We supply robot-cell builders, who fit our positioners into their own welding and handling cells. They ask for a floor-mounted, one-axis rotary table with a hollow shaft, which swings workpieces between a loading side and a robot side.

1. Payload 4000 kg: two stations of up to 2000 kg, each centred 500 mm from the axis. Either may be empty. Load inertia up to 4000 kg m².
2. Upright axis, ±185°, 60°/s. A half turn with full inertia takes at most 4.5 s. Torque 4500 N m continuous, 11,200 N m peak.
3. A point 1 m from the axis returns within 0.5 mm.
4. On mains failure the table stops within 30° and keeps its position count. If it overruns its range at full speed and load, hard stops halt it within 20° more; parts spent in this may be renewed.
5. A clear way of at least 120 mm through the axis, for cables and the user's lines.
6. Load face at most 500 mm above the floor, nothing more than 350 mm above that face, and a bare swept radius within 500 mm.
7. Existing frames need twelve M16 threads at ±264/±192, ±354/±184 and ±386/±103 mm from the axis, and two 20 mm pin holes at ±391/26 mm. Existing floors have eight M24 anchors on a 794 mm circle, 9.5° either side of each diagonal.
8. The robot's cabinet supplies a 400 V three-phase servo output, a 24 V brake output and 24 V held for 2 s after mains failure. It reads position over RS-485.
9. IP67, 0 to 55 °C.
10. Motor and cable set can be exchanged with the machine anchored.
11. At most 450 kg, movable by fork truck.
12. 200 a year. This is a premium product: life and uptime come before price, but price still counts.

## Design

**What the load asks of the axis**

1. *Three load cases.* The payload presses with 4000 × 9.81 = 39.2 kN. One loaded station tilts the table with 2000 × 9.81 × 0.5 = 9.8 kN m. Motor and gears add about 700 kg m² at the table, so 4700 kg m² must reach 60°/s (1.047 rad/s). A ramp of 0.9 s gives a half turn in 3.9 s and needs 4700 × 1.047 / 0.9 = 5470 N m. At full speed the table holds ½ × 4700 × 1.047² = 2.6 kJ.

**Turning 4 tonnes round an open middle**

2. *A hollow cycloidal reducer carries the table.* The alternative is a slewing ring driven by a pinion. With 0.2 mm of tooth play at a radius of 240 mm, it would let a point at 1 m move 0.83 mm, over the 0.5 allowed. The bought reducer (4900 N m, 12,250 peak) has angular-contact main bearings for 58.8 kN and 15 kN m, so the table needs no other bearing.

3. *A first gear mesh beside the axis.* On the reducer's 37.34 alone, the motor would need 11,200 / 37.3 = 300 N m. A 22-tooth pinion on a 153-tooth wheel makes the ratio 259.7. The table's 10 rpm becomes 2597 rpm, under the motor's 2700. At 80% efficiency its 23 and 55 N m give 4780 and 11,400 N m. The peak tooth force is 55 / 0.022 = 2500 N, and the tooth root sees 2500 / (18 × 2 × 0.33) = 210 MPa.

4. *The bore sets the gear sizes.* A fixed tube of 136 mm bore and 145 mm outside keeps oil from the cables. Round it turns a double gear of 149 mm bore on 160 × 200 mm bearings. Its small wheel has 83 teeth of module 2, whose 161 mm root circle just clears the 160 mm journal.

5. *The motor rides on the table.* Hung in the base, it would stand in the way of the leads, and could be taken out only by lifting the machine. So the carrier is screwed to the base, and the case turns with table and motor. The motor then lifts out upward, and its seat stands above the oil. The price is that its leads twist.

**Leads that twist, not slide**

6. *No slip ring.* It would fill the bore, and ±185° does not need one. The leads hang free for about 0.66 m between two clamps, round one bend of 140 mm radius. At the stop they twist 187 / 0.66 = 283° a metre, of the 360 that torsion cable allows. A second clamp at each end takes the user's lines.

7. *The harness is built on its connector plate.* Slit rubber inserts let leads in with their plugs on. Everything inboard of the plate goes in through a 240 × 140 mm window at the rear of the base.

**Stopping after more than one turn**

8. *A trailing stop.* The range is 370°, so a fixed block would be hit too early. A tab on the turning case takes a slider along a greased slot, and the slider meets a buffer at about 187°.

9. *Folding steel tubes as buffers.* Rubber at roughly 1 J/cm³ would need about 2.6 litres a side. A single-use tube takes 46 kN × 65 mm = 3.0 kJ, and its stroke ends at 200°. The drive's peak gives 11,200 / 0.297 = 37.7 kN at the slider, so a slow run against the stop does not fold it.

10. *A steel yoke backs both buffers.* At the 55 kN peak, an arm sees 55,000 × 23 / (40 × 30² / 6) = 211 MPa; S355 gives 345.

11. *One switch, two uses.* An inductive switch sees the tab's edge near 173° for the zero, and its other edge near 187° as overtravel, just before the buffer.

12. *The brake sits on the motor.* Its 28 N m becomes 7270 N m at the table, which stops the full load in 0.7 s and about 20°, plus closing time. The held 24 V outlasts that, so the board stores its count at rest.

**Iron where the forces run**

13. *Table: ductile iron, 884 × 500 mm.* The frame pattern sets its size. It is 100 mm deep in the middle and 60 at the ends. Just outside the reducer, one full station bends it with 19.6 × 0.259 = 5.1 kN m. Five ribs of about 15 mm, at least 77 mm deep there, see at most 69 MPa even without the top plate.

14. *Base: a ductile iron bell.* It spreads from a 404 mm neck to four feet on the given anchors. Eighteen M16 screws at 300 N m (about 94 kN each) hold 18 × 94 × 0.15 × 0.165 = 42 kN m by friction, against 12.3 at the reducer's peak. Four ribs with M12 threads each take a loop of 120 × 80 × 6 mm hollow section, and two loops in line make a fork pocket, 108 mm wide and 56 mm high over the screw heads. Without them a fork would have no hold on the machine, and a pocket in one length would meet the bell. At 2.4 kN, over twice a quarter of the weight, a loop sees about 130 MPa; S355 gives 355.

**Making, at 200 a year**

- Base and table: sand cast, then milled. Cores form the base's bell and window, and draft runs from the parting lines.
- Double gear and motor shaft: 42CrMo4, turned and hobbed. Only teeth and tracks are induction-hardened, so bodies stay true; seats are ground.
- Centre tube: C45, turned, seal track hardened and ground.
- Stop: tab laser cut and hardened, slider milled, both 42CrMo4; cover and yoke S355.
- Motor: flange and cover turned from aluminium, housing from an extruded profile, end shield sand cast.
- Fork loops: S355 hollow section, sawn and drilled.
- Cable holders, shelf, plate and entry cover: 4 mm S235, laser cut, bent where needed.
- Clamp frames moulded in PA6-GF30, inserts in rubber. One mould for the frame and one for the insert serve all four clamps.
- Board hood: milled aluminium on a foam gasket, which seals the resolver board away from the motor leads.
- Bought: reducer, bearings, seals, stator and rotor, brake, resolver, buffers, switch, M23 connectors, breather.

**Assembly and service**

1. Fit fork loops, slider, yoke, buffers, cover and switch to the base.
2. Screw the tube to the carrier from below, and lower the double gear over it.
3. Lower the table over the upper gear bearing. It slides on, so nothing is pressed through the balls. Press in the tube seal from above, then screw the case on from below, the tab with it.
4. Set this drive into the base's pilot; tighten from inside the bell.
5. Build the motor aside, lower it into mesh and fit four M12 screws.
6. Fit the breather, fill with about 8 litres of oil and close the plug.
7. Fit cable holders and harness, connect, and zero the axis.

For service, the motor lifts off on two M8 eyes without draining the oil. The harness draws out through the window. Oil drains through a hose to a plug in the rear wall.

**Check against the brief**

1. Payload and tilt: met; 41.1 kN with the turning parts, of 58.8, and 9.8 kN m of 15.
2. Range and speed: met; half turn 3.9 s. Torque: 4780 and 11,400 N m by calculation, to be tested, because the peak has only 2% in hand and rests on the 80% efficiency.
3. Return within 0.5 mm: to be tested. I expect under 1 arcmin of lost motion, 0.29 mm at 1 m. There is no encoder at the table to correct it.
4. Mains failure: about 20° plus brake closing time, to be tested, as is the stored count. Overrun: missed if board or controller fails; with the drive cut, under 15° by calculation, to be tested. It depends on the overtravel switch cutting the drive, because a drive still pushing at its peak would use up 37.7 of the buffer's 46 kN. So a switch at each end of the slider's way must cut the amplifier directly, past board and controller; the pair costs one more lead to the cabinet. Their place has to be worked out: they must trip in the slider's last 11 mm or so, between 185° and the buffer. The slider has to trip them, because the tab stands in the same place at 187° one way as at 173° the other; that a normal swing doesn't throw the slider that far is to be tested.
5. Clear way: met in the tube, 136 mm; missed above it while the cable holders are on, as their window is 90 mm wide. The machine's three leads share the way. The holders must leave 120 mm free over the tube, with their clamps beside it and tilted inward, so that the leads don't chafe on the rim of the fixed tube; the leads' twist then has to be worked out again.
6. Heights and sweep: met; 449 mm, 305 mm above the load face, 442 mm radius.
7. Frame and floor patterns: met.
8. Cabinet supplies: met. RS-485: to be tested with the resolver board. Whether the cabinet's stop circuit has an input for the slider's two switches must be settled with the buyer.
9. IP67: to be tested. The bell itself is open, so each live item in it is sealed on its own. Temperature: to be tested.
10. Exchange while anchored: met.
11. Mass: about 410 kg estimated, to be weighed. Fork truck: met, with the two fork pockets on the ribs.
12. Price: not costed. Life: to be tested.

The weak spot is the crash. Buffer, tab and tab screws are spent in it. With a dry slot the tab's wing roots may reach an estimated 1200 MPa and yield locally, so the slot must stay greased. A last stop can't hang on grease alone: the tab must be made strong enough for a dry slot. Its new section has to be worked out, and may need more height over the stop cover.

The model that follows doesn't have the slider's switches, the stronger tab or the wider cable holders yet. The switches and the tab hold up its release, because people's safety rests on them. The holders must be ready before the first delivery.

design.py (build123d, millimetres) builds the pieces and their assembly, and ends with product, the parts list, where each made piece names the folder of its shop programs. Its other words: bodies: what moves as one, the first standing still; joins: how the copies of a body hold; joints: a tree, each at 0 in the pose drawn; stops: copies that meet at the end of a range; couples: gears, screws, belts and cables; followers: pushed along until they touch; cables: drawn only; order: each copy with the way it comes from, and how far; show: about six seconds of the product at work; planet: wheels on a carrier; pushed: stays until it is moved on; in_place: wound, tied or threaded where it sits; carries: the load of its use; yearly: how many are made in a year; spec: the ratings, loads, sizes and flows of such a product; turn: leaves its place by turning; drives: what moves each axis; tools: tool points with their payload; unit: two parts of one bought reducer or screw. Part 1 of 4:

FILE: design.py
"""One-axis hollow-shaft turntable for 4000 kg.

A servo on the table drives a hollow double gear, and this the three cranks of a cycloidal reducer.
The reducer's carrier is screwed to the base, so its pin case turns, and with it table and motor.
"""
import functools
import math

from build123d import *


LOAD_Z = 449
CLEAR_BORE = 136
TRAVEL = 185
PAYLOAD_KG = 4000
RATED_TORQUE, PEAK_TORQUE = 4500, 11200  # N m at the table

# Metric screws: pitch, tap drill, clearance hole, cap head and its key
PITCH = {3: 0.5, 4: 0.7, 5: 0.8, 6: 1, 8: 1.25, 10: 1.5, 12: 1.75, 14: 2, 16: 2}
TAP_DRILL = {3: 2.5, 4: 3.3, 5: 4.2, 6: 5, 8: 6.8, 10: 8.5, 12: 10.2, 14: 12, 16: 14}
CLEARANCE = {3: 3.4, 4: 4.5, 5: 5.5, 6: 6.6, 8: 9, 12: 13.5, 14: 15.5, 16: 17.5}
CAP_HEAD = {3: (5.5, 2.5), 4: (7, 3), 5: (8.5, 4), 6: (10, 5), 8: (13, 6), 12: (18, 10), 14: (21, 12), 16: (24, 14)}
WASHER_T = 1.6
NUT_H = {6: 5.2, 8: 6.8}
PREVAILING_NUT_H = 7  # M6, with its nylon ring
FINE_PITCH = 1.5  # gland, inlets, breather and filler
DRILL_POINT = 118
LEAD_IN = 0.8
PILOT_PLAY = 0.16  # in milled pilots
BEARING_TIGHT, RING_TIGHT = 0.01, 0.025  # seats k5; bore N7
DOWEL_TIGHT, DOWEL_FREE = 9.97, 10.02
DRAFT = 2
STOCK = 3  # left on the castings' machined faces
PRINT_L = 40  # of their cores
GROOVE_W, GROOVE_DEEP = 2.7, 1.5  # face grooves for O-rings of 2 mm cord

# Base, from the floor
FOOT_R, FOOT_HALF, FOOT_TOP = 435, 379, 29
SKIRT_SIDE, SKIRT_BOW, SKIRT_FRONT_X, TOE_X = 355, 363, 172, 220
SKIRT_STEPS = (-124, 116)  # where the side edges step out to the feet
SKIRT_UNDER, BASE_PARTING, SKIRT_EDGE = 15, 22, 6
FOOT_TAPER, FOOT_INNER, FOOT_ROOT_R, FOOT_CORNER, CHANNEL_W = 6, 212, 345, 20, 46
FOOT_LEAN, FOOT_LEAN_ANGLE = 38, 325  # the front left foot draws in toward its side end
ANCHOR_R, ANCHOR_SPREAD, ANCHOR_D = 397, 9.5, 26  # ISO 273 medium, for M24
LOCATOR_R, LOCATOR_D, LOCATOR_ANGLES = 391, 25, (45, 135, 225)
JACK_AT = [(x, -267) for x in (-308, 308)]
MARK_AT, MARK_D = (264, -264), 44  # round stubs of the foundry's feeders
RIB_Y, RIB_X, RIB_W, RIB_TOP, RIB_COVE, RIB_HOLES_X = (-143, 136), (256, 379), 38, 43, 6, (285, 356)
FORK_LOOP, FORK_LOOP_T, FORK_LOOP_L, FORK_KEY_D = (120, 80), 6, 50, 20  # hollow section; its screws go in through the holes in its top
NECK_R, NECK_Z, NECK_TOP = 202, 219, 235
BELL = [(NECK_R, NECK_Z), (203, 120), (250, 30), (345, FOOT_TOP - 0.4)]  # Bezier handles of the flare
BELL_ROOM = [(188, 205), (189, 112), (234, 30), (290, SKIRT_UNDER)]
BOX_HALF, BOX_END, BOX_DRAFT, BOX_BLEND, BOX_LEDGE = 171, 470, 2.5, 70, 186
BASE_WALL = 14
SEAT_Z, DECK_Z, DECK_HOLE = 231, BELL_ROOM[0][1], 184  # the reducer's seat and the deck under it
SPOT_Z, SPOT_D = DECK_Z + 2, 28
DOWEL_SLOT_L, DOWEL_SLOT_DEEP = 13, 16
SKIRT_END, TUNNEL_END = 350, 452
PANEL_X, PANEL_Z, WINDOW_SIZE = -20, 122, (240, 140)
DRAIN_PORT, BASE_EARTH, REAR_WALL = (-163, -62), (-163, 0), 21  # in the casting, beside the plate

# Trailing stop and reference switch, on the box behind the reducer
STOP_PAD_Y, STOP_PAD = 314, (340, 154)
STOP_Y, STOP_SLOT_W, STOP_SLOT_DEEP, STOP_PLAY, STOP_LIP = 304, 78, 16, 0.5, 4  # cover and yoke each reach over the slot by the lip
SLIDER_L, NOSE_SIZE, NOSE_H, SLIDER_TRAVEL = 90, (24, 68), 56, 80  # the tab brings it to a buffer at 187 degrees, and to the end of the buffer's stroke at 200
BUFFER_D, BUFFER_L, BUFFER_STROKE, BUFFER_WALL, BUFFER_FOOT, BUFFER_CAP = 35, 105, 65, 1.7, 10, 3  # it swells to 44 as it folds
BUFFER_X, BUFFER_Y, BUFFER_Z = SLIDER_TRAVEL + NOSE_SIZE[0] / 2 + BUFFER_L, 316, 22  # its seat: outside the tab's circle, and at the tab's height over the pad
YOKE_BACK, YOKE_T, YOKE_ARM, YOKE_CORNER = 48, 40, (30, 42), 5.5
YOKE_Y = STOP_Y + STOP_SLOT_W / 2 - STOP_LIP + YOKE_BACK / 2
YOKE_SCREWS = [(x, 0) for x in (-135, -45, 45, 135)]
STOP_COVER_SIZE, STOP_COVER_T = (326, 30), 10
STOP_COVER_Y = STOP_Y - STOP_SLOT_W / 2 + STOP_LIP - STOP_COVER_SIZE[1] / 2
STOP_SCREWS = [(x, 0) for x in (-120, -50, 50, 120)]
STOP_DOWELS, STOP_DOWEL_D, STOP_DOWEL_DEEP = [(x, 0) for x in (-90, 90)], 10.3, 17  # pressed into the pad; yoke and cover each slip over a pair
SWITCH_AT, SWITCH_D, SWITCH_PITCH, SWITCH_L, SWITCH_GAP, SWITCH_HOLE_D = (0, 2), 12, 1, 65, 2, 14

# Connector plate and what it carries, as seen from behind the base
PANEL_SIZE, PANEL_T, PANEL_THREAD_L = (284, 176), 4, 12
PANEL_SCREWS = [(x, y) for x in (-131, 0, 131) for y in (-79, 79)]
POWER_PORT, SIGNAL_PORT, SWITCH_PORT, EARTH_TERMINAL = (40, -48), (-50, -8), (-80, 20), (-100, -57)
POWER_THREAD, POWER_TAIL, GLAND_THREAD, GLAND_H = 25, 66, 16, 21
INLET_THREAD, INLET_GROOVE_D, INLET_FLANGE_T, INLET_TAIL, INLET_MOUTH, COPPER_RING_T = 20, 25, 4, 12, 14, 1.5
ENTRY_AT, ENTRY_SIZE, ENTRY_COVER_SIZE, ENTRY_SCREW_X = (62, 42), (80, 44), (116, 56), 50  # for the user's lines
SHELF_X, SHELF_L, SHELF_CLAMP_Y, SHELF_WAIST, SHELF_FOOT, SHELF_SCREW = 45, 234, 210, (45, 120), 30, (30, 20)
BOARD_SIZE, BOARD_T, BOARD_AT, STANDOFF_H = (90, 76), 1.6, (-59, 13), 20
BOARD_HOLES = [(x, y) for x in (-40, 40) for y in (-33, 33)]
RESOLVER_HEADER, DATA_HEADER, SWITCH_HEADER = (10, -31), (38, 14), (-38, 4)
HOOD_SIZE, HOOD_H, HOOD_ROOM, HOOD_CORNER, HOOD_ROOM_CORNER, HOOD_SCREW, DATA_PORT = (122, 114), 52, (100, 92), 6, 12, (54, 50), (-5, 14)
GASKET_T, GASKET_HOLE_D, SPACER = 3, 9.6, (5.3, 10, 2)  # closed-cell foam; it holds the spacers, which stop the hood at a third of squeeze

# Reducer, from its carrier's seat
CASE_R, CASE_BAND_R, CASE_PILOT_D = 236, 212, 420
CASE_LOW, LUG_LOW, POCKET_TOP, CASE_TOP, CASE_PILOT_H = 15, 39, 76, 118, 7
LUGS, LUG_SCREW_R, POCKET_W = 18, 225, (37, 33)
LUG_ANGLES = [270 + 360 / LUGS * k for k in range(LUGS)]
CASE_DOWEL_ANGLE = 0
CARRIER_D, CARRIER_SCREW_R, CARRIER_SCREWS, CARRIER_DOWEL_ANGLE = 370, 165, 18, 10
MAIN_BEARING, MAIN_BALLS = (350, 400, 22), 72
MAIN_Z = (31, 92)
END_PLATE_TOP = 122
PINS, PIN_D, PIN_R, THROW, FLANK_PLAY = 58, 10, 191, 2.2, 0.1
DISC_T, DISC_Z, DISC_BORE = 18, (54, 73), 156
CRANK_ANGLES, POST_ANGLES = (90, 210, 330), (30, 150, 270)
POST_R, POST_HALF_ANGLE, POST_SCREW_R, POST_SCREW_SPREAD = (102, 164), 30, 135, 16
CRANK_BEARING, CRANK_BEARING_Z = (30, 55, 17), (35, 93)
ECCENTRIC_D, CAGE_D = 44, 62
SPUR_Z, SPUR_W, SPUR_BORE = 124, 14, 26
DRAIN_R, DRAIN_ANGLE, DRAIN_THREAD, DRAIN_PITCH = 125, 70, 13.16, 1.337  # G1/4

# Gears
MODULE, BACKLASH = 2, 0.08
PINION_TEETH, WHEEL_TEETH, SUN_TEETH, SPUR_TEETH = 22, 153, 83, 52
CRANK_R = MODULE * (SUN_TEETH + SPUR_TEETH) / 2
MOTOR_X = -MODULE * (PINION_TEETH + WHEEL_TEETH) / 2
REDUCER_RATIO = 1 + PINS * SPUR_TEETH / SUN_TEETH
GEAR_BEARING = (160, 200, 20)  # 61832
GEAR_Z = SEAT_Z + END_PLATE_TOP - GEAR_BEARING[2]
GEAR_BORE, GEAR_SHOULDER_D, TOOTH_LEAD = 149, 170, 1
UPPER_JOURNAL_D, LOWER_JOURNAL_D = GEAR_BEARING[0] + 0.04, GEAR_BEARING[0] - 0.03  # n5 under the pinion's force; g6, which slides into the reducer's bearing
SUN_Z, WHEEL_Z, UPPER_JOURNAL_Z = (20, 36), (66, 84), 86
GEAR_END_PLAY = 0.4  # over the upper bearing, for the sum of five lengths

# Centre tube, from the carrier's seat
TUBE_D, TUBE_H = 145, 236
TUBE_FLANGE_D, TUBE_FLANGE_T, TUBE_PILOT_D, TUBE_PILOT_TOP = 178, 8, 152, 24
TUBE_GROOVE_Z, TUBE_GROOVE_W, TUBE_GROOVE_D, TUBE_SCREW_R, TUBE_PLAY = 14, 4, 147.4, 82.5, 0.08
TUBE_SEAL = (TUBE_D, 170, 13)
TUBE_BODY_D, TRACK_Z, TUBE_TIP_D = TUBE_D + 0.6, (210, 228.5), 138  # the seal's ground track, and its lead-in to ISO 6194

# Table, from its load face
TABLE_R, TABLE_HALF, TABLE_CORNER, TABLE_PARTING = 436, 248, 22, -17
TABLE_UNDER = SEAT_Z + CASE_TOP - LOAD_Z
RING_R, BELLY_Z, BELLY_ANGLE = 241, -96, 10
RECESS_R, RECESS_HALF, RECESS_Z, LOBE_R = 336, 230, -8, 40
LAND_M16 = [(264, 192), (354, 184), (386, 103)]
LAND_M12, LAND_DOWEL, LAND_DOWEL_D = (366, 65), (391, 26), 20
RIM_HOLES = [(x, y) for x in (-125, 0, 125) for y in (-240, 240)]
FIN_X, FIN_T = 442, 13
PAD_Y, PAD_HALF, PAD_LOW, STRIP_HALF, STRIP_LOW = 250, 65, -95, 271, -47
PAD_HOLES = {8: [(-40, -14), (40, -14)], 6: [(0, -45), (0, -65), (0, -78)], 4: [(-53, -44), (-33, -44), (33, -79), (53, -79)]}
PAD_THREAD = {8: 10, 6: 8, 4: 8}
SLOT_X, SLOT_SIZE, SLOT_EDGE = 275, (100, 60), 8
COLLAR_R, COLLAR_TOP, COLLAR_BORE, COLLAR_BORE_TOP = 104, 24, 171, 39
BOSS_R, BOSS_TOP, BOSS_LOBE_R, BOSS_FLAT = 106, 59, 18, 99
BRIDGE_SIZE, BRIDGE_ANGLE = (20, 40), 145  # fills the gap between collar and boss
HOLDER_PAD_SIZE, HOLDER_PAD_TOP = (82, 274), 18
HOLDER_SCREW_X, HOLDER_SCREW_Y = 27.5, 126
FILLER_X, FILLER_D, FILLER_BOSS_D, FILLER_TOP = 181, 22, 42, -2
EARTH_X, EARTH_BOSS_D, EARTH_TOP = -300, 25, -3
CEILING_Z, GEAR_ROOM_R, HUB_R, TABLE_WALL, WEB_Y = -28, 207, 115, 15, 144
BOSS_ROOM_R, PINION_HOLE_D = 76, 56
GEAR_SEAT_Z = GEAR_Z + UPPER_JOURNAL_Z - LOAD_Z
GEAR_SEAT_D = GEAR_BEARING[1] + 0.02  # H7: the pinion's force stands still on the outer ring, so the table slides over it and nothing is pressed through the balls
TUBE_SEAL_TOP, SEAL_SHOULDER_D, SEAL_LEAD_IN = 10, 164, 2
VENT_AT, VENT_D, VENT_L = (-105, 0, 8.5), 5, 27  # at 45 degrees from the motor boss into the hub
VENT_PAD_SIZE = (40, 18)
BREATHER_Y, BREATHER_Z, BREATHER_D, BREATHER_FLAT_Z = 103, 40, 12, 26  # behind the motor boss

# Stop tab
TAB_T, TAB_W, TAB_TIP, TAB_HALF_ANGLE = 15, 60, 306, 26

# Motor, from its flange's seat
FLANGE_SIDE, FLANGE_T, FLANGE_CORNER_D = 192, 11, 250
MOTOR_SPIGOT_D, MOTOR_SPIGOT_H, MOTOR_SCREW_R = 180, 4, 107.5  # IEC 60072 flange FF215
MOTOR_GROOVE_D = 186  # middle of the O-ring groove in the table
FLANGE_HUB_D, FLANGE_HUB_Z, FLANGE_LIP_D, PILOT_H = 90, -27, 66, 3
HOUSING_TOP, HOUSING_ARM, HOUSING_ROUND_R = 144, (95, 56, 62), 93  # arm: to its face, half its face, half its root
HOUSING_BORE, HOUSING_GROOVE_D, TIE_AT, TIE_HOLE = 164, 178, (-54, -83), 6
STATOR_D, STATOR_BORE, STACK_Z, END_WINDING, STATOR_SLOTS = 170, 104, (32, 114), 16, 12
STATOR_SEAT_D = STATOR_D - 0.25  # shrunk on at 150 C; at 100 C it is still 0.09 tight, and holds 1300 N m
HOUSING_MOUTH_D = STATOR_D + 0.15
SHIELD_PILOT_D = HOUSING_MOUTH_D - PILOT_PLAY
ROTOR_D, ROTOR_BORE, ROTOR_POLES, MAGNET_T = 102, 50, 8, 4
ROTOR_TIGHT, HUB_TIGHT = 0.06, 0.04  # rotor and brake hub are shrunk on
SHIELD_TOP, TOWER_TOP, TOWER_ARM, TOWER_ROUND_R, TOWER_LEAN = 152, 229, (77, 45, 53), 82, 5
BLOCK_FACE, BLOCK_HALF, BLOCK_TOP, SHIELD_PARTING = 91, 41, 197, HOUSING_TOP - 2
EYE_Y, EYE_Z, EYE_W, EYE_THREAD, TIE_SEAT_Z = 76, 186, 18, (8, 13), SHIELD_TOP - 0.5
EYE_RIB_Y, EYE_RIB_W, EYE_RIB_LOW, MOTOR_EARTH_R, MOTOR_EARTH_ANGLE = 55.5, 22, 174, 75, 215
BRAKE_ROOM_R, BRAKE_Z, MOTOR_DECK_TOP, WIRE_ROOM_R, WIRE_ROOM_HALF, WIRE_ROOM_TOP = 67, 197, 212, 81, 32, 186
RESOLVER_ROOM_R, RESOLVER_HUB_R, RESOLVER_HUB_TOP, WIRE_HOLE_AT, WIRE_HOLE_D = 63.5, 37, 226, (-60, 21), 12
COVER_T, COVER_PILOT_D, COVER_GROOVE_D, COVER_SCREW_AT = 8.5, 130, 136, (40, -62.5)
DOME_R, DOME_H, COVER_ROOM_D, COVER_ROOM_H = (62, 31), 8.5, 72, 13
FRONT_BEARING, REAR_BEARING, MOTOR_SEAL = (50, 80, 16), (20, 47, 14), (50, 72, 8)  # 6010 and 6204
FRONT_BEARING_Z, MOTOR_SEAL_Z, WAVE_H = -4, -7, 2.2
BRAKE_D, BRAKE_L, BRAKE_SCREW_R, BRAKE_BORE, BRAKE_HUB = 108, 57.4, 47, 25, (42, 20)
BRAKE_FLANGE, BRAKE_DISC, BRAKE_PLATE, BRAKE_GAP = 9, 9, 7, 0.2
BRAKE_ANGLES, BRAKE_THREAD, BRAKE_SCREW_Z = (0, 120, 240), 14, MOTOR_DECK_TOP - 0.5
KEY, KEY_DEEP = (8, 7, 20), 4  # DIN 6885 A
KEYWAY_W = KEY[0] - 0.03  # P9
END_WASHER = (6.4, 22, 3)
RESOLVER_D, RESOLVER_BORE, RESOLVER_Z, RESOLVER_L, RESOLVER_SCREW_R = 52, 17, 216, 16, 30
PINION_Z, PINION_NECK_D, SHANK_D, SHAFT_COLLAR_D, SHAFT_STEP_D = (-111, -89), 38, 46, 58, 32
HUB_Z = BRAKE_Z - BRAKE_FLANGE - BRAKE_HUB[1]
SHAFT_TOP = RESOLVER_Z + RESOLVER_L - 0.5
SOCKET_Y, SOCKET_Z, SOCKET_REACH, SOCKET_SWING = 22, 169, 28, 37
SOCKET_FLANGE, SOCKET_SCREWS, SOCKET_HOLE_D, SOCKET_NECK = 28, 22.6, 18, (18, 3, 13)  # M23 flange sockets
PLUG_START, POWER_PLUG, SIGNAL_PLUG = 22, (27, 78), (24, 62)

# Cable holder, from the back of its upright and the underside of its feet
HOLDER_T, HOLDER_BEND, HOLDER_X = 4, 4, 6
HOLDER_TOE, HOLDER_LEG_Y, HOLDER_SHELF, HOLDER_TOP = 136, 109, 74, 131
HOLDER_HALF, LEG_X, WING_Y, WINDOW_HALF, WINDOW_Y, WINDOW_TOP = 75, (11, 54), 80, 45, 88, 88
CLAMP_Z, CLAMP_SCREW_X, CLAMP_SCREW_Z, EAR_X = 109, 66, 11, 73
FRAME_HALF, FRAME_DEEP, FRAME_H, FRAME_WALL, FRAME_GAP, EAR_T = 44, 64, 16, 4, 8, 4
FRAME_CORNER, EAR_CORNER, FRAME_DRAFT, INSERT_SQUEEZE, SLIT_W = 8, 3, 0.6, 1.2, 0.3
POWER_D, SIGNAL_D, EARTH_D, SWITCH_LEAD_D, HOSE_D, BUNDLE_D = 14, 9, 7, 5, 8, 23
INSERT_HOLES = {POWER_D: (10, -43), SIGNAL_D: (0, -14), EARTH_D: (14, -12), 20: (-19, -40), 12: (-22, -14), 10: (26, -28)}
SLIT_ANGLES = {POWER_D: 0, SIGNAL_D: 90, EARTH_D: 0, 20: 180, 12: 180, 10: 0}  # each hole is slit to the edge, so a lead goes in with its plugs on
FREE_BEND = 10 * POWER_D  # of the leads under the tube

# Dowels and weld studs, as sold
HARDENED_DOWEL_PIN_D = 10  # diameter, m6
HARDENED_DOWEL_PIN_L = 30  # length over all
HARDENED_DOWEL_PIN_C = 2  # length of the lead chamfer, 15 degrees
WELD_STUD_M = 8  # thread, major diameter
WELD_STUD_PITCH = 1.25  # thread pitch
WELD_STUD_L = 16  # length from the sheet, flange included
WELD_STUD_FLANGE = 9  # flange diameter
WELD_STUD_H = 1  # flange thickness, 0.7 to 1.4
WELD_BUSH_D, WELD_BUSH_FLANGE, WELD_BUSH_THREAD = 5, 6.5, 6  # ISO 13918 IT, M3
STUD_WASHER = (10.5, 20, 2)  # clears the weld and lies on the bare plate

UP = (Align.CENTER, Align.CENTER, Align.MIN)
DOWN = (Align.CENTER, Align.CENTER, Align.MAX)


def polar(r, angle):
    return r * math.cos(math.radians(angle)), r * math.sin(math.radians(angle))


def circle_of(r, count, start=0):
    return [polar(r, start + 360 / count * k) for k in range(count)]


def mirrored(x, y):
    return [(x, y), (-x, y), (-x, -y), (x, -y)]


def pinwheel(x, y):
    return [(x, y), (-y, x), (-x, -y), (y, -x)]


def shifted(points, by):
    return [(x + by[0], y + by[1]) for x, y in points]


def at_level(points, z):
    return [(x, y, z) for x, y in points]


def tan(angle):
    return math.tan(math.radians(angle))


def half_section(*points):
    """What a round piece is revolved from; points are (r, z), or (r, z, chamfer)."""
    with BuildSketch(Plane.XZ) as section:
        Polygon(*[p[:2] for p in points], align=None)
        for r, z, size in (p for p in points if len(p) == 3):
            chamfer(vertices().sort_by_distance((r, z, 0))[0], size)
    return section.sketch


def ring_section(bore, outside, low, high):
    return half_section((bore / 2, low), (outside / 2, low), (outside / 2, high), (bore / 2, high))


def level_edges(part, z):
    return [e for e in part.edges() if abs(e.bounding_box().min.Z - z) < 0.01 and abs(e.bounding_box().max.Z - z) < 0.01]


def drafted(outline, z0, z1, angle=DRAFT, edge=0):
    """The outline at z0, drawn to z1 with draft, and rounded there."""
    with BuildPart() as body:
        extrude(outline, amount=abs(z1 - z0), dir=(0, 0, 1), taper=angle)
        if edge:
            fillet(level_edges(body.part, abs(z1 - z0)), edge)
        if z1 < z0:
            mirror(about=Plane.XY, mode=Mode.REPLACE)
    return Pos(0, 0, z0) * body.part


def coved(body, z, radius):
    """The body, run out with a radius into the floor that it stands on at z."""
    with BuildPart() as blend:
        add(body)
        with Locations((0, 0, z)):
            Box(1000, 1000, 1, align=DOWN)
        fillet([e for e in level_edges(blend.part, z) if e.length < 1000], radius)
        split(bisect_by=Plane.XY.offset(z))
    return blend.part


def drilled_depth(size, thread):
    return thread + 3 * PITCH[size]


@functools.cache
def blind_hole(d, depth):
    """Below z = 0, with the drill's point."""
    with BuildPart() as hole:
        revolve(half_section((0, 0), (d / 2, 0), (d / 2, -depth), (0, -depth - d / 2 / tan(DRILL_POINT / 2))), Axis.Z)
    return hole.part


@functools.cache
def plain_hole(d, depth):
    """Below z = 0, with a lead-in."""
    with BuildPart() as hole:
        revolve(half_section((0, 0), (d / 2 + 0.5, 0), (d / 2, -0.5), (d / 2, -depth), (0, -depth)), Axis.Z)
    return hole.part


@functools.cache
def tapped_hole(size, thread):
    return plain_hole(size, thread) + blind_hole(TAP_DRILL[size], drilled_depth(size, thread))


def gear_outline(teeth):
    """Involute teeth of 20 degrees, one of them on +x."""
    pitch_r = MODULE * teeth / 2
    base_r, root_r, tip_r = pitch_r * math.cos(math.radians(20)), pitch_r - 1.25 * MODULE, pitch_r + MODULE

    def half_tooth(r):
        pressure = math.acos(min(base_r / r, 1))
        return math.degrees((math.pi * MODULE / 2 - BACKLASH) / (2 * pitch_r) + tan(20) - math.radians(20) - math.tan(pressure) + pressure)

    start_r = max(base_r, root_r)
    flank = [start_r + (tip_r - start_r) * k / 4 for k in range(5)]
    edges = []
    for k in range(teeth):
        middle, step = 360 / teeth * k, 360 / teeth
        for side in (-1, 1):
            points = [polar(r, middle + side * half_tooth(r)) for r in flank]
            edges += [Edge.make_three_point_arc(*points[:3]), Edge.make_three_point_arc(*points[2:])] if start_r > root_r else [Edge.make_three_point_arc(*points[::2])]
            if start_r > root_r:
                edges.append(Edge.make_line(polar(root_r, middle + side * half_tooth(root_r)), points[0]))
        edges.append(Edge.make_three_point_arc(*[polar(tip_r, middle + side * half_tooth(tip_r)) for side in (-1, 0, 1)]))
        edges.append(Edge.make_three_point_arc(polar(root_r, middle + half_tooth(root_r)), polar(root_r, middle + step / 2), polar(root_r, middle + step - half_tooth(root_r))))
    face = Face(Wire(edges))
    return face if face.normal_at().Z > 0 else -face


def tip_d(teeth):
    return MODULE * (teeth + 2)


# ---------------------------------------------------------------- base

REAR = Plane((PANEL_X, BOX_END, PANEL_Z), x_dir=(-1, 0, 0), z_dir=(0, 1, 0))
ANCHORS = [polar(ANCHOR_R, corner + side * ANCHOR_SPREAD) for corner in (45, 135, 225, 315) for side in (-1, 1)]
LOCATORS = [polar(LOCATOR_R, angle) for angle in LOCATOR_ANGLES]
RIB_HOLES = [(side * x, y) for side in (-1, 1) for x in RIB_HOLES_X for y in RIB_Y]
FORK_LOOPS = [(side * sum(RIB_HOLES_X) / 2, y) for side in (-1, 1) for y in RIB_Y]
FORK_LOOP_HOLES = [(side * (RIB_HOLES_X[1] - RIB_HOLES_X[0]) / 2, 0) for side in (-1, 1)]
CARRIER_HOLES = circle_of(CARRIER_SCREW_R, CARRIER_SCREWS)
CARRIER_DOWEL = polar(CARRIER_SCREW_R, CARRIER_DOWEL_ANGLE)
DRAIN_AT = polar(DRAIN_R, DRAIN_ANGLE)
STOP_HOLES = shifted(STOP_SCREWS, (0, STOP_COVER_Y))
YOKE_HOLES = shifted(YOKE_SCREWS, (0, YOKE_Y))
STOP_DOWEL_HOLES = shifted(STOP_DOWELS, (0, YOKE_Y)) + shifted(STOP_DOWELS, (0, STOP_COVER_Y))
SWITCH_HOLE = (SWITCH_AT[0], STOP_COVER_Y + SWITCH_AT[1])
STOP_FLOOR = NECK_TOP - STOP_SLOT_DEEP


@functools.cache
def skirt_outline():
    flat_y, toe_y = (math.sqrt(FOOT_R**2 - v**2) for v in (FOOT_HALF, TOE_X))
    front, rear = SKIRT_STEPS
    with BuildSketch() as plan:
        with BuildLine():
            ThreePointArc((-SKIRT_FRONT_X, -SKIRT_SIDE), (0, -SKIRT_BOW), (SKIRT_FRONT_X, -SKIRT_SIDE))
            for s in (1, -1):
                Line((s * SKIRT_FRONT_X, -SKIRT_SIDE), (s * TOE_X, -toe_y))
                RadiusArc((s * TOE_X, -toe_y), (s * FOOT_HALF, -flat_y), -s * FOOT_R)
                Polyline([(s * x, y) for x, y in ((FOOT_HALF, -flat_y), (FOOT_HALF, front), (SKIRT_SIDE, front + 6), (SKIRT_SIDE, rear - 14), (FOOT_HALF, rear), (FOOT_HALF, flat_y))])
                RadiusArc((s * FOOT_HALF, flat_y), (s * flat_y, FOOT_HALF), -s * FOOT_R)
                Polyline([(s * x, y) for x, y in ((flat_y, FOOT_HALF), (BOX_LEDGE, FOOT_HALF), (BOX_LEDGE, BOX_END + 16))])
            Line((-BOX_LEDGE, BOX_END + 16), (BOX_LEDGE, BOX_END + 16))
        make_face()
        fillet([v for v in vertices() if abs(v.X) > SKIRT_SIDE - 1 and abs(v.Y) < 130 or abs(v.X) == BOX_LEDGE], 9)
        fillet([v for v in vertices() if abs(abs(v.X) - TOE_X) < 0.01], 20)
        fillet([v for v in vertices() if min(abs(abs(v.X) - SKIRT_FRONT_X), abs(abs(v.X) - flat_y), abs(abs(v.Y) - flat_y)) < 0.01], 50)
    return plan.sketch


def bell_section(r, z):
    """The bell at one height, blended into the connector box behind it."""
    half = BOX_HALF + (NECK_Z - z) * tan(BOX_DRAFT)
    blend_x = half + BOX_BLEND
    blend_y = math.sqrt((r + BOX_BLEND) ** 2 - blend_x**2)
    x, y = blend_x * r / (r + BOX_BLEND), blend_y * r / (r + BOX_BLEND)
    with BuildSketch(Plane.XY.offset(z)) as section:
        with BuildLine():
            ThreePointArc((-x, y), (0, -r), (x, y))
            RadiusArc((x, y), (half, blend_y), BOX_BLEND)
            Polyline((half, blend_y), (half, BOX_END + 8), (-half, BOX_END + 8), (-half, blend_y))
            RadiusArc((-half, blend_y), (-x, y), BOX_BLEND)
        make_face()
    return section.sketch


def bell_room():
    """The hollow under the deck, the opening in it and the cable tunnel behind, with their core's prints."""
    foot_r, hole_r, top = BELL_ROOM[-1][0], DECK_HOLE / 2 - STOCK, NECK_TOP + PRINT_L
    with BuildPart() as room:
        with BuildSketch(Plane.XZ):
            with BuildLine():
                Bezier(*BELL_ROOM)
                Polyline(BELL_ROOM[-1], (foot_r - 3, -PRINT_L), (0, -PRINT_L), (0, top), (hole_r - 4, top), (hole_r, DECK_Z), BELL_ROOM[0])
            make_face()
            fillet(vertices().sort_by_distance((*BELL_ROOM[0], 0))[0], 6)
        revolve(axis=Axis.Z)
        with BuildSketch(mode=Mode.PRIVATE) as tunnel:
            with Locations((0, TUNNEL_END)):
                RectangleRounded(2 * (BOX_HALF - BASE_WALL + 8), TUNNEL_END - 20, 14, align=(Align.CENTER, Align.MAX))
        add([drafted(tunnel.sketch, BASE_PARTING, DECK_Z, BOX_DRAFT, 8), drafted(tunnel.sketch, BASE_PARTING, -PRINT_L, BOX_DRAFT)])
    return room.part


def window(print_length):
    """The opening at the end of the tunnel, through which the harness goes in and out."""
    with BuildPart() as opening:
        with BuildSketch(REAR.offset(-2 * REAR_WALL)):
            RectangleRounded(*WINDOW_SIZE, 12)
        extrude(amount=2 * REAR_WALL + print_length)
    return opening.part


def feet_outline():
    """The four corners on which the base stands; a channel parts the front right one."""
    with BuildSketch() as plan:
        Circle(FOOT_R - 1)
        Circle(FOOT_ROOT_R, mode=Mode.SUBTRACT)
        Rectangle(2 * FOOT_INNER, 2 * FOOT_R, mode=Mode.SUBTRACT)
        Rectangle(2 * FOOT_R, 2 * FOOT_INNER, mode=Mode.SUBTRACT)
        with Locations(Rot(0, 0, -45)):
            Rectangle(FOOT_R, CHANNEL_W, align=(Align.MIN, Align.CENTER), mode=Mode.SUBTRACT)
        fillet([v for v in vertices() if v.center().length > FOOT_HALF], FOOT_CORNER)
        fillet([v for v in vertices() if v.center().length < FOOT_ROOT_R + 1], 6)
    return plan.sketch


def rib_coves(seat):
    """The blends at the roots of the four ribs, as far as the skirt is flat."""
    cove = coved(split(seat, Plane.XY.offset(FOOT_TOP - 0.5), mode=Mode.PRIVATE), FOOT_TOP - 0.5, RIB_COVE)
    with BuildPart() as coves:
        with Locations([Location((0, y), angle) for y in RIB_Y for angle in (0, 180)]):
            add(cove)
        with BuildSketch():
            offset(skirt_outline(), -SKIRT_EDGE / 2 - 1.5)
        extrude(amount=RIB_TOP - 6, mode=Mode.INTERSECT)
    return coves.part


@functools.cache
def base_form():
    """The outside of the base as cast, with its machining stock."""
    flare = Edge.make_bezier(*BELL)
    with BuildPart() as base:
        add(drafted(skirt_outline(), BASE_PARTING, FOOT_TOP, DRAFT, SKIRT_EDGE))
        add(drafted(skirt_outline(), BASE_PARTING, SKIRT_UNDER, FOOT_TAPER))
        lean = loft([Pos(0, 0, BASE_PARTING) * Face(Wire.make_circle(FOOT_R)), Pos(*polar(FOOT_LEAN, FOOT_LEAN_ANGLE), -STOCK) * Face(Wire.make_circle(FOOT_R))], mode=Mode.PRIVATE)
        for sole in feet_outline().faces():
            foot = drafted(sole, BASE_PARTING, -STOCK, FOOT_TAPER)
            add(foot & lean if max(sole.center().X, sole.center().Y) < 0 else foot)
        with Locations((0, SKIRT_END, BASE_PARTING - 1)):
            Box(2 * BOX_LEDGE + 6, 200, 40, align=(Align.CENTER, Align.MIN, Align.MAX), mode=Mode.SUBTRACT)
        loft([bell_section(p.X, p.Y) for p in (flare.position_at(k / 12) for k in range(13))])
        split(bisect_by=Plane((0, BOX_END + STOCK - 1, NECK_Z), z_dir=(0, 1, tan(1.1))), keep=Keep.BOTTOM)
        with BuildSketch(Plane.XZ):  # two small steps inward at the top of the neck
            step_z, top = NECK_Z + 7, NECK_TOP + STOCK
            Polygon((0, NECK_Z - 4), (NECK_R - 1.5, NECK_Z - 4), (NECK_R - 1.8, step_z), (NECK_R - 4.5, step_z), (NECK_R - 4.7, NECK_TOP - 1), (NECK_R - 8, top), (0, top), align=None)
            fillet(vertices().sort_by_distance((NECK_R, step_z, 0))[0], 2.5)
            fillet(vertices().sort_by_distance((NECK_R, NECK_TOP, 0))[0], 4)
        revolve(axis=Axis.Z)
        with BuildSketch(mode=Mode.PRIVATE) as pad:  # for the trailing stop
            with Locations((0, STOP_PAD_Y)):
                RectangleRounded(*STOP_PAD, 12)
        add(drafted(pad.sketch, NECK_Z - 1, NECK_TOP + STOCK))
        with BuildSketch(mode=Mode.PRIVATE) as rib:  # seat for a fork pocket
            with Locations((RIB_X[0], 0)):
                Rectangle(RIB_X[1] - RIB_X[0], RIB_W, align=(Align.MIN, Align.CENTER))
            fillet(vertices().group_by(Axis.X)[0], RIB_W / 2 - 1)
            fillet(vertices().group_by(Axis.X)[-1], 8)
        seat = drafted(rib.sketch, BASE_PARTING + 1, RIB_TOP, 6, 4)
        with Locations([Location((0, y), angle) for y in RIB_Y for angle in (0, 180)]):
            add(seat)
        add(rib_coves(seat))
        with Locations([(side * MARK_AT[0], MARK_AT[1], FOOT_TOP - 1) for side in (-1, 1)]):
            Cone(MARK_D / 2 + 1, MARK_D / 2, 2, align=UP)
    return base.part


def stop_slot_outline():
    """The greased way of the stop's slider; it runs out at both ends of the pad, to leave room for a buffer's stroke."""
    with BuildSketch() as plan:
        with Locations((0, STOP_Y)):
            RectangleRounded(2 * (SLIDER_TRAVEL + BUFFER_STROKE) + SLIDER_L, STOP_SLOT_W, 12)
    return plan.sketch


def dowel_slot_outline():
    """The pilot centres the reducer; this slot points at the axis, so the dowel only clocks it."""
    with BuildSketch() as plan:
        with Locations(CARRIER_DOWEL):
            SlotOverall(DOWEL_SLOT_L, DOWEL_FREE, rotation=CARRIER_DOWEL_ANGLE)
    return plan.sketch


def make_base():
    with BuildPart() as base:
        add(base_form())
        add([bell_room(), window(1)], mode=Mode.SUBTRACT)
        split(bisect_by=Plane.XY, keep=Keep.TOP)
        split(bisect_by=REAR, keep=Keep.BOTTOM)
        split(bisect_by=Plane.XY.offset(NECK_TOP), keep=Keep.BOTTOM)
        seat_r = (CARRIER_D + PILOT_PLAY) / 2
        revolve(half_section((0, DECK_Z - 1), (DECK_HOLE / 2, DECK_Z - 1), (DECK_HOLE / 2, SEAT_Z, LEAD_IN), (seat_r, SEAT_Z), (seat_r, NECK_TOP - LEAD_IN), (seat_r + LEAD_IN, NECK_TOP), (0, NECK_TOP)), Axis.Z, mode=Mode.SUBTRACT)
        with Locations(at_level(CARRIER_HOLES, SPOT_Z)):
            Cylinder(CLEARANCE[16] / 2, SEAT_Z - SPOT_Z, align=UP, mode=Mode.SUBTRACT)
            Cylinder(SPOT_D / 2, 10, align=DOWN, mode=Mode.SUBTRACT)
        with BuildSketch(Plane.XY.offset(SEAT_Z)):
            add(dowel_slot_outline())
        extrude(amount=-DOWEL_SLOT_DEEP, mode=Mode.SUBTRACT)
        chamfer([e for e in level_edges(base.part, SEAT_Z) if (e.center() - Vector(*CARRIER_DOWEL, SEAT_Z)).length < DOWEL_SLOT_L], LEAD_IN)
        with Locations((*DRAIN_AT, SEAT_Z)):
            Cylinder(12.5, SEAT_Z - DECK_Z + 1, align=DOWN, mode=Mode.SUBTRACT)
        with BuildSketch(Plane.XY.offset(STOP_FLOOR)):
            add(stop_slot_outline())
        extrude(amount=STOP_SLOT_DEEP, mode=Mode.SUBTRACT)
        with Locations(at_level(STOP_HOLES, NECK_TOP)):
            add(tapped_hole(8, 18), mode=Mode.SUBTRACT)
        with Locations(at_level(YOKE_HOLES, NECK_TOP)):
            add(plain_hole(16, NECK_TOP - DECK_Z + 1), mode=Mode.SUBTRACT)
        with Locations(at_level(STOP_DOWEL_HOLES, NECK_TOP)):
            add(plain_hole(DOWEL_TIGHT, STOP_DOWEL_DEEP) + blind_hole(9.75, STOP_DOWEL_DEEP + 2), mode=Mode.SUBTRACT)
        with Locations((*SWITCH_HOLE, NECK_TOP)):
            Cylinder(SWITCH_HOLE_D / 2, NECK_TOP - DECK_Z + 1, align=DOWN, mode=Mode.SUBTRACT)
        for holes, d in ((ANCHORS, ANCHOR_D), (LOCATORS, LOCATOR_D), (JACK_AT, 12)):  # M24 anchors, locating pins, M12 levelling screws
            with Locations(holes):
                Cylinder(d / 2, FOOT_TOP + 2, align=UP, mode=Mode.SUBTRACT)
            with Locations(at_level(holes, FOOT_TOP - 0.5)):
                Cone(d / 2, d / 2 + 2, 2, align=UP, mode=Mode.SUBTRACT)
        with Locations(at_level(RIB_HOLES, RIB_TOP)):
            add(tapped_hole(12, 18), mode=Mode.SUBTRACT)
        with Locations([REAR.location * Pos(p) for p in PANEL_SCREWS]):
            add(tapped_hole(6, PANEL_THREAD_L), mode=Mode.SUBTRACT)
        with Locations(REAR.location * Pos(BASE_EARTH)):
            add(tapped_hole(8, 13), mode=Mode.SUBTRACT)
        with Locations(REAR.location * Pos(DRAIN_PORT)):
            Cylinder(DRAIN_THREAD / 2, REAR_WALL + 1, align=DOWN, mode=Mode.SUBTRACT)
    return base.part


def make_fork_loop():
    """Two of these in line make a pocket for a fork; one long pocket would meet the bell."""
    (wide, high), t = FORK_LOOP, FORK_LOOP_T
    with BuildPart() as loop:
        with BuildSketch(Plane.XZ):
            with Locations((0, high / 2)):
                RectangleRounded(wide, high, 2 * t)
                RectangleRounded(wide - 2 * t, high - 2 * t, t, mode=Mode.SUBTRACT)
        extrude(amount=FORK_LOOP_L / 2, both=True)
        for d, z in ((CLEARANCE[12], 0), (FORK_KEY_D, high - t)):
            with Locations(at_level(FORK_LOOP_HOLES, z)):
                Cylinder(d / 2, t, align=UP, mode=Mode.SUBTRACT)
    return loop.part


# ---------------------------------------------------------------- table

MOTOR_HOLES = circle_of(MOTOR_SCREW_R, 4, 45)
MOTOR_SEAT_HOLES = [(MOTOR_X + x, y) for x, y in MOTOR_HOLES]
LUG_HOLES = [polar(LUG_SCREW_R, angle) for angle in LUG_ANGLES]
CASE_DOWEL = polar(LUG_SCREW_R, CASE_DOWEL_ANGLE)
HOLDER_PAD_HOLES = [(x, y) for x in (-HOLDER_SCREW_X, HOLDER_SCREW_X) for y in (-HOLDER_SCREW_Y, HOLDER_SCREW_Y)]
SPARE_PAD_HOLES = [(0, -HOLDER_SCREW_Y), (0, HOLDER_SCREW_Y)]
LAND_DOWELS = [(side * LAND_DOWEL[0], LAND_DOWEL[1]) for side in (-1, 1)]
SIDE_PADS = [Plane((0, side * PAD_Y, 0), x_dir=(-side, 0, 0), z_dir=(0, side, 0)) for side in (-1, 1)]
GEAR_SEAT_TOP = GEAR_SEAT_Z + GEAR_BEARING[2] + GEAR_END_PLAY
SEAL_SEAT_Z = TUBE_SEAL_TOP - TUBE_SEAL[2]
VENT = Plane(VENT_AT, z_dir=(-1, 0, 1))
BREATHER_SEAT = Plane((MOTOR_X, BREATHER_Y, BREATHER_Z), x_dir=(-1, 0, 0), z_dir=(0, 1, 0))


def table_outline(inset=0):
    with BuildSketch() as plan:
        Circle(TABLE_R - inset)
        Rectangle(2 * TABLE_R + 2, 2 * (TABLE_HALF - inset), mode=Mode.INTERSECT)
        if not inset:
            fillet(vertices().filter_by(lambda v: abs(v.Y) > 1), TABLE_CORNER)
    return plan.sketch


def recess_outline():
    with BuildSketch() as plan:
        with Locations(Rot(0, 0, 90)):
            Circle(RECESS_R)
        Rectangle(2 * TABLE_R, 2 * RECESS_HALF, mode=Mode.INTERSECT)
        with Locations(mirrored(*LAND_M16[0])):
            Circle(LOBE_R, mode=Mode.SUBTRACT)
        with Locations(mirrored(LAND_M16[0][0] + LOBE_R, LAND_M16[0][1] + LOBE_R)):
            Rectangle(4 * LOBE_R, 2 * LOBE_R, mode=Mode.SUBTRACT)
            Rectangle(2 * LOBE_R, 4 * LOBE_R, mode=Mode.SUBTRACT)
        fillet([v for v in vertices() if abs(v.Y) > RECESS_HALF - 0.01 or math.hypot(v.X, v.Y) > RECESS_R - 0.01], 24)
    return plan.sketch


def belly_pockets():
    """The pockets between the webs under the table's ends."""
    with BuildSketch() as plan:
        add(table_outline(TABLE_WALL))
        Circle(RING_R + 2, mode=Mode.SUBTRACT)
        with Locations((0, -WEB_Y), (0, 0), (0, WEB_Y)):
            Rectangle(2 * TABLE_R, TABLE_WALL, mode=Mode.SUBTRACT)
        with Locations((SLOT_X, 0)):
            SlotOverall(SLOT_SIZE[0] + 2 * TABLE_WALL, SLOT_SIZE[1] + 2 * TABLE_WALL, rotation=90, mode=Mode.SUBTRACT)
        Rectangle(2 * WEB_Y, 2 * TABLE_HALF, mode=Mode.SUBTRACT)
        fillet(vertices(), 10)
    return plan.sketch


def boss_outline():
    with BuildSketch() as plan:
        Circle(BOSS_R)
        with Locations([Rot(0, 0, angle) * Pos(-MOTOR_SCREW_R, 0) for angle in (45, 135, 225, 315)]):
            Circle(BOSS_LOBE_R)
        with Locations((BOSS_FLAT, 0)):
            Rectangle(40, 2 * BOSS_R, align=(Align.MIN, Align.CENTER), mode=Mode.SUBTRACT)
        fillet([v for v in vertices() if abs(math.hypot(v.X, v.Y) - BOSS_R) < 0.01 and min(abs(v.X), abs(v.Y)) > BOSS_R / 2], 8)
        fillet([v for v in vertices() if abs(v.X - BOSS_FLAT) < 0.01], 20)
    return Pos(MOTOR_X, 0) * plan.sketch


def side_pad():
    """T-shaped pad for zeroing parts and labels, with stock on its face."""
    with BuildPart() as pad:
        with BuildSketch(Plane.XY.offset(STOCK + 1)):
            with BuildLine():
                right = [(PAD_HALF, STOCK), (PAD_HALF + 0.5, TABLE_PARTING), (STRIP_HALF, TABLE_PARTING), (STRIP_HALF - 1, STRIP_LOW), (PAD_HALF, STRIP_LOW), (PAD_HALF - 1, PAD_LOW)]
                Polyline(right + [(-x, y) for x, y in reversed(right)], close=True)
            make_face()
            fillet([v for v in vertices() if v.Y == STRIP_LOW and abs(v.X) == PAD_HALF], 14)
            fillet([v for v in vertices() if v.Y == PAD_LOW or abs(v.X) == STRIP_HALF - 1], 5)
        extrude(amount=-12)
    return pad.part

@functools.cache
def table_form():
    """The table as cast, with its machining stock."""
    low = TABLE_UNDER - STOCK
    with BuildPart() as table:
        add(drafted(table_outline(), TABLE_PARTING, low, 1.5))
        belly_end = BELLY_Z + (TABLE_R + 9 - RING_R) * tan(BELLY_ANGLE)
        revolve(half_section((0, 0), (0, low), (RING_R - 2, low), (RING_R, BELLY_Z - 0.5), (TABLE_R + 9, belly_end), (TABLE_R + 9, 0)), Axis.Z, mode=Mode.INTERSECT)
        add(drafted(table_outline(), TABLE_PARTING, STOCK, 3))
        with BuildSketch(Plane.YZ):  # fins, whose ends are the datum faces for a frame
            Polygon(*[(s * w / 2, z) for s in (1, -1) for w, z in ((FIN_T, STOCK), (FIN_T + 1.5, TABLE_PARTING), (FIN_T - 3, TABLE_UNDER))[::s]], align=None)
        extrude(amount=FIN_X + STOCK + 1, both=True)
        with Locations(SIDE_PADS):
            add(side_pad())
        with BuildSketch(mode=Mode.PRIVATE) as limit:  # draft on the stock of fins and pads
            Rectangle(2 * (FIN_X + STOCK + 0.5), 2 * (PAD_Y + STOCK + 0.5))
        add(drafted(limit.sketch, TABLE_PARTING, low, 1.1) + drafted(limit.sketch, TABLE_PARTING, STOCK, 1.1), mode=Mode.INTERSECT)
        add(drafted(recess_outline(), STOCK, RECESS_Z, 12, 5), mode=Mode.SUBTRACT)

        with BuildSketch(mode=Mode.PRIVATE) as pads:
            RectangleRounded(*HOLDER_PAD_SIZE, 8)
        for body in (drafted(boss_outline(), RECESS_Z, BOSS_TOP + STOCK, 1.2), collar(), drafted(pads.sketch, RECESS_Z, HOLDER_PAD_TOP + STOCK, DRAFT)):
            add(coved(body, RECESS_Z, 4))
        with BuildSketch(mode=Mode.PRIVATE) as bridges:
            with Locations([Rot(0, 0, side * BRIDGE_ANGLE) * Pos(COLLAR_R + 1, 0) for side in (-1, 1)]):
                Rectangle(*BRIDGE_SIZE)
        add([drafted(bridge, RECESS_Z, COLLAR_TOP - 6) for bridge in bridges.faces()])
        for x, d, top in ((FILLER_X, FILLER_BOSS_D, FILLER_TOP), (EARTH_X, EARTH_BOSS_D, EARTH_TOP)):
            with Locations((x, 0, RECESS_Z)):
                Cone(d / 2, d / 2 - 4, top + STOCK - RECESS_Z, align=UP)

        pockets = [drafted(pocket, low, CEILING_Z, DRAFT, 6) for pocket in belly_pockets().faces() if pocket.center().Y < 0]
        add(pockets, mode=Mode.SUBTRACT)
        mirror(pockets, about=Plane.XZ, mode=Mode.SUBTRACT)
        with BuildSketch(Plane.XZ):  # gear room, and the hub's hole
            bore_r, seat_r, hub_z = -MOTOR_X - BOSS_FLAT - 2, GEAR_BEARING[1] / 2 - STOCK, GEAR_SEAT_Z - STOCK
            Polygon((0, low), (GEAR_ROOM_R, low), (GEAR_ROOM_R - 1.5, CEILING_Z), (HUB_R + 1, CEILING_Z), (HUB_R, hub_z), (seat_r, hub_z), (seat_r - 0.5, TABLE_PARTING - 2), (bore_r, TABLE_PARTING), (bore_r + 2, BOSS_TOP + STOCK), (0, BOSS_TOP + STOCK), align=None)
            fillet([v for v in vertices() if v.Y == CEILING_Z], 4)
        revolve(axis=Axis.Z, mode=Mode.SUBTRACT)
        with Locations((MOTOR_X, 0)):
            add(pinion_room(), mode=Mode.SUBTRACT)
        add(vent_pad())
        with BuildSketch(mode=Mode.PRIVATE) as slot:  # cable way to the fixtures
            with Locations((SLOT_X, 0)):
                SlotOverall(*SLOT_SIZE, rotation=90)
        add(drafted(slot.sketch, TABLE_PARTING, low, -1.2), mode=Mode.SUBTRACT)
        add(drafted(slot.sketch, TABLE_PARTING, 0, -DRAFT), mode=Mode.SUBTRACT)
        fillet([e for e in level_edges(table.part, RECESS_Z) if (e.center() - Vector(SLOT_X, 0, RECESS_Z)).length < 52], SLOT_EDGE)
    return table.part


def collar():
    with BuildSketch() as plan:
        with Locations(Rot(0, 0, 180)):
            Circle(COLLAR_R + 1)
    return drafted(plan.sketch, RECESS_Z, COLLAR_TOP, DRAFT, 5)


def pinion_room():
    """The hollow of the motor boss, which drains into the gear room."""
    with BuildPart() as room:
        with BuildSketch(Plane.XZ):
            r, floor = PINION_HOLE_D / 2, RECESS_Z + 3
            Polygon((0, CEILING_Z - 8), (r + 0.6, CEILING_Z - 8), (r, TABLE_PARTING), (r + 1, floor - 3), (BOSS_ROOM_R - 2, floor), (BOSS_ROOM_R, BOSS_TOP + STOCK), (0, BOSS_TOP + STOCK), align=None)
            fillet([v for v in vertices() if v.Y == floor], 8)
        revolve(axis=Axis.Z)
    return room.part


def vent_pad():
    """A gusset in the motor boss, whose face stands square to the vent's drill."""
    with BuildSketch() as plan:
        with Locations((MOTOR_X + BOSS_ROOM_R + 4, 0)):
            Rectangle(*VENT_PAD_SIZE, align=(Align.MAX, Align.CENTER))
    return split(drafted(plan.sketch, RECESS_Z, COLLAR_TOP, 5), VENT, Keep.BOTTOM, mode=Mode.PRIVATE)


def make_table():
    with BuildPart() as table:
        add(table_form())
        with BuildSketch(Plane.XY):  # load face
            Rectangle(2 * FIN_X + 20, 2 * PAD_Y + 20)
            Rectangle(2 * (BOSS_R + 6 - MOTOR_X), HOLDER_PAD_SIZE[1] + 10, mode=Mode.SUBTRACT)
        extrude(amount=10, mode=Mode.SUBTRACT)
        with Locations((0, 0, TABLE_UNDER)):
            Box(2 * FIN_X, 2 * PAD_Y, BOSS_TOP - TABLE_UNDER, align=UP, mode=Mode.INTERSECT)
        with BuildSketch(Plane.XY.offset(HOLDER_PAD_TOP)):
            Rectangle(HOLDER_PAD_SIZE[0] + 10, HOLDER_PAD_SIZE[1] + 10)
            Rectangle(HOLDER_PAD_SIZE[0] + 10, 2 * COLLAR_R - 4, mode=Mode.SUBTRACT)
        extrude(amount=10, mode=Mode.SUBTRACT)
        with Locations((FILLER_X, 0, FILLER_TOP), (EARTH_X, 0, EARTH_TOP)):
            Cylinder(11, 10, align=UP, mode=Mode.SUBTRACT)
        with Locations((FILLER_X, 0, FILLER_TOP)):
            Cylinder(20, 10, align=UP, mode=Mode.SUBTRACT)
            add(plain_hole(FILLER_D, FILLER_TOP - CEILING_Z + 2), mode=Mode.SUBTRACT)

        # pilot for the reducer, and the seats of gear bearing and tube seal in line with it
        pilot_r, seat_r, seal_r = (CASE_PILOT_D + PILOT_PLAY) / 2, GEAR_SEAT_D / 2, TUBE_SEAL[1] / 2
        pilot_top, relief_r = TABLE_UNDER + CASE_PILOT_H + 1, GEAR_BEARING[1] / 2 - 6
        revolve(half_section((0, TABLE_UNDER), (pilot_r + LEAD_IN, TABLE_UNDER), (pilot_r, TABLE_UNDER + LEAD_IN), (pilot_r, pilot_top), (HUB_R + 5, pilot_top), (HUB_R + 5, GEAR_SEAT_Z), (seat_r, GEAR_SEAT_Z, LEAD_IN),
                             (seat_r, GEAR_SEAT_TOP), (relief_r, GEAR_SEAT_TOP), (relief_r, GEAR_SEAT_TOP + 2), (SEAL_SHOULDER_D / 2, GEAR_SEAT_TOP + 2), (SEAL_SHOULDER_D / 2, SEAL_SEAT_Z),
                             (seal_r, SEAL_SEAT_Z), (seal_r, TUBE_SEAL_TOP), (COLLAR_BORE / 2, TUBE_SEAL_TOP + SEAL_LEAD_IN), (COLLAR_BORE / 2, COLLAR_BORE_TOP), (0, COLLAR_BORE_TOP)), Axis.Z, mode=Mode.SUBTRACT)

        # the hub's air escapes into the motor boss, and from there through the breather, so the oil rises round the upper bearing
        with Locations(VENT):
            Cylinder(VENT_D / 2, VENT_L, align=DOWN, mode=Mode.SUBTRACT)
        with Locations((MOTOR_X, BREATHER_Y, BREATHER_FLAT_Z)):
            Box(BOSS_R / 2, 10, BOSS_TOP, align=(Align.CENTER, Align.MIN, Align.MIN), mode=Mode.SUBTRACT)
        with Locations(BREATHER_SEAT):
            add(plain_hole(BREATHER_D, BREATHER_Y - BOSS_ROOM_R + 3), mode=Mode.SUBTRACT)
        with Locations((MOTOR_X, 0, BOSS_TOP)):
            add(plain_hole(MOTOR_SPIGOT_D, MOTOR_SPIGOT_H + 1), mode=Mode.SUBTRACT)
            add(face_groove(MOTOR_GROOVE_D), mode=Mode.SUBTRACT)

        with Locations(at_level(LUG_HOLES, TABLE_UNDER)):
            add(tapped_hole(12, 30), rotation=(180, 0, 0), mode=Mode.SUBTRACT)
        with Locations((*CASE_DOWEL, TABLE_UNDER)):
            add(plain_hole(DOWEL_FREE, 17) + blind_hole(9.75, 19), rotation=(180, 0, 0), mode=Mode.SUBTRACT)
        for holes, d in (([p for hole in LAND_M16 for p in mirrored(*hole)], 16), (mirrored(*LAND_M12), 12), (LAND_DOWELS, LAND_DOWEL_D)):
            with Locations(holes):
                add(plain_hole(d, -CEILING_Z + 4), mode=Mode.SUBTRACT)
        for holes, z, size, thread in ((RIM_HOLES, 0, 6, 10), (MOTOR_SEAT_HOLES, BOSS_TOP, 12, 24), (HOLDER_PAD_HOLES, HOLDER_PAD_TOP, 8, 18), (SPARE_PAD_HOLES, HOLDER_PAD_TOP, 6, 10), ([(EARTH_X, 0)], EARTH_TOP, 8, 13)):
            with Locations(at_level(holes, z)):
                add(tapped_hole(size, thread), mode=Mode.SUBTRACT)
        for size, holes in PAD_HOLES.items():
            with Locations([pad.location * Pos(hole) for pad in SIDE_PADS for hole in holes]):
                add(tapped_hole(size, PAD_THREAD[size]), mode=Mode.SUBTRACT)
    return table.part


def face_groove(d):
    with BuildPart() as groove:
        revolve(ring_section(d - GROOVE_W, d + GROOVE_W, -GROOVE_DEEP, 0), Axis.Z)
    return groove.part


# ---------------------------------------------------------------- gear, tube and tab

TUBE_HOLES = circle_of(TUBE_SCREW_R, 6)
TAB_HOLES = [polar(LUG_SCREW_R, 270 + k * 360 / LUGS) for k in (-1, 0, 1)]
BUFFER_SEATS = [Plane((side * BUFFER_X, BUFFER_Y - YOKE_Y, BUFFER_Z), x_dir=(0, 0, 1), z_dir=(-side, 0, 0)) for side in (-1, 1)]  # on the yoke's arms, facing the slider


def double_gear_profile():
    """Outside of the blank, from its lower end."""
    lower_r, upper_r, top = LOWER_JOURNAL_D / 2, UPPER_JOURNAL_D / 2, UPPER_JOURNAL_Z + GEAR_BEARING[2]
    sun_r, wheel_r = tip_d(SUN_TEETH) / 2, tip_d(WHEEL_TEETH) / 2
    return [(GEAR_BORE / 2, 0, LEAD_IN), (lower_r, 0, LEAD_IN), (lower_r, SUN_Z[0]), (sun_r, SUN_Z[0], TOOTH_LEAD), (sun_r, SUN_Z[1]), (GEAR_BEARING[0] / 2, SUN_Z[1]), (GEAR_BEARING[0] / 2, WHEEL_Z[0]),
            (wheel_r, WHEEL_Z[0]), (wheel_r, WHEEL_Z[1], TOOTH_LEAD), (GEAR_SHOULDER_D / 2 + 4, WHEEL_Z[1]), (GEAR_SHOULDER_D / 2, UPPER_JOURNAL_Z), (upper_r, UPPER_JOURNAL_Z), (upper_r, top, LEAD_IN), (GEAR_BORE / 2, top, LEAD_IN)]


def tooth_gaps(teeth, low, high):
    with BuildPart() as gaps:
        with BuildSketch(Plane.XY.offset(low)):
            Circle(tip_d(teeth) / 2 + 1)
            add(gear_outline(teeth), mode=Mode.SUBTRACT)
        extrude(amount=high - low)
    return gaps.part


def make_double_gear():
    with BuildPart() as gear:
        revolve(half_section(*double_gear_profile()), Axis.Z)
        add(tooth_gaps(SUN_TEETH, *SUN_Z), mode=Mode.SUBTRACT)
        add(tooth_gaps(WHEEL_TEETH, *WHEEL_Z), mode=Mode.SUBTRACT)
    return gear.part


def tube_profile(stock=0):
    """From the flange up; stock lies on the seal's track."""
    pilot_r, track_r = (TUBE_PILOT_D - TUBE_PLAY) / 2, TUBE_D / 2 + stock
    return [(CLEAR_BORE / 2, 0, 2), (TUBE_FLANGE_D / 2, 0, 0.5), (TUBE_FLANGE_D / 2, TUBE_FLANGE_T, 0.5), (pilot_r, TUBE_FLANGE_T), (pilot_r, TUBE_PILOT_TOP, LEAD_IN), (TUBE_BODY_D / 2, TUBE_PILOT_TOP),
            (TUBE_BODY_D / 2, TRACK_Z[0] - 1), (track_r, TRACK_Z[0]), (track_r, TRACK_Z[1] - 2 * stock), (TUBE_TIP_D / 2, TUBE_H), (CLEAR_BORE / 2, TUBE_H, 0.4)]


def make_centre_tube():
    with BuildPart() as tube:
        revolve(half_section(*tube_profile()), Axis.Z)
        revolve(ring_section(TUBE_GROOVE_D, TUBE_PILOT_D + 1, TUBE_GROOVE_Z, TUBE_GROOVE_Z + TUBE_GROOVE_W), Axis.Z, mode=Mode.SUBTRACT)
        with Locations(TUBE_HOLES):
            Cylinder(CLEARANCE[5] / 2, TUBE_FLANGE_T, align=UP, mode=Mode.SUBTRACT)
    return tube.part


def tab_outline():
    with BuildSketch() as plan:
        Polygon((0, 0), polar(2 * CASE_R, 270 - TAB_HALF_ANGLE), polar(2 * CASE_R, 270 + TAB_HALF_ANGLE), align=None)
        Circle(CASE_R, mode=Mode.INTERSECT)
        Rectangle(TAB_W, TAB_TIP, align=(Align.CENTER, Align.MAX))
        Circle(CASE_BAND_R + 1, mode=Mode.SUBTRACT)
        fillet([v for v in vertices() if abs(abs(v.X) - TAB_W / 2) < 0.01 and v.Y > 1 - TAB_TIP], 14)
        fillet([v for v in vertices() if abs(v.X) > TAB_W or v.Y < 1 - TAB_TIP], 3)
    return plan.sketch
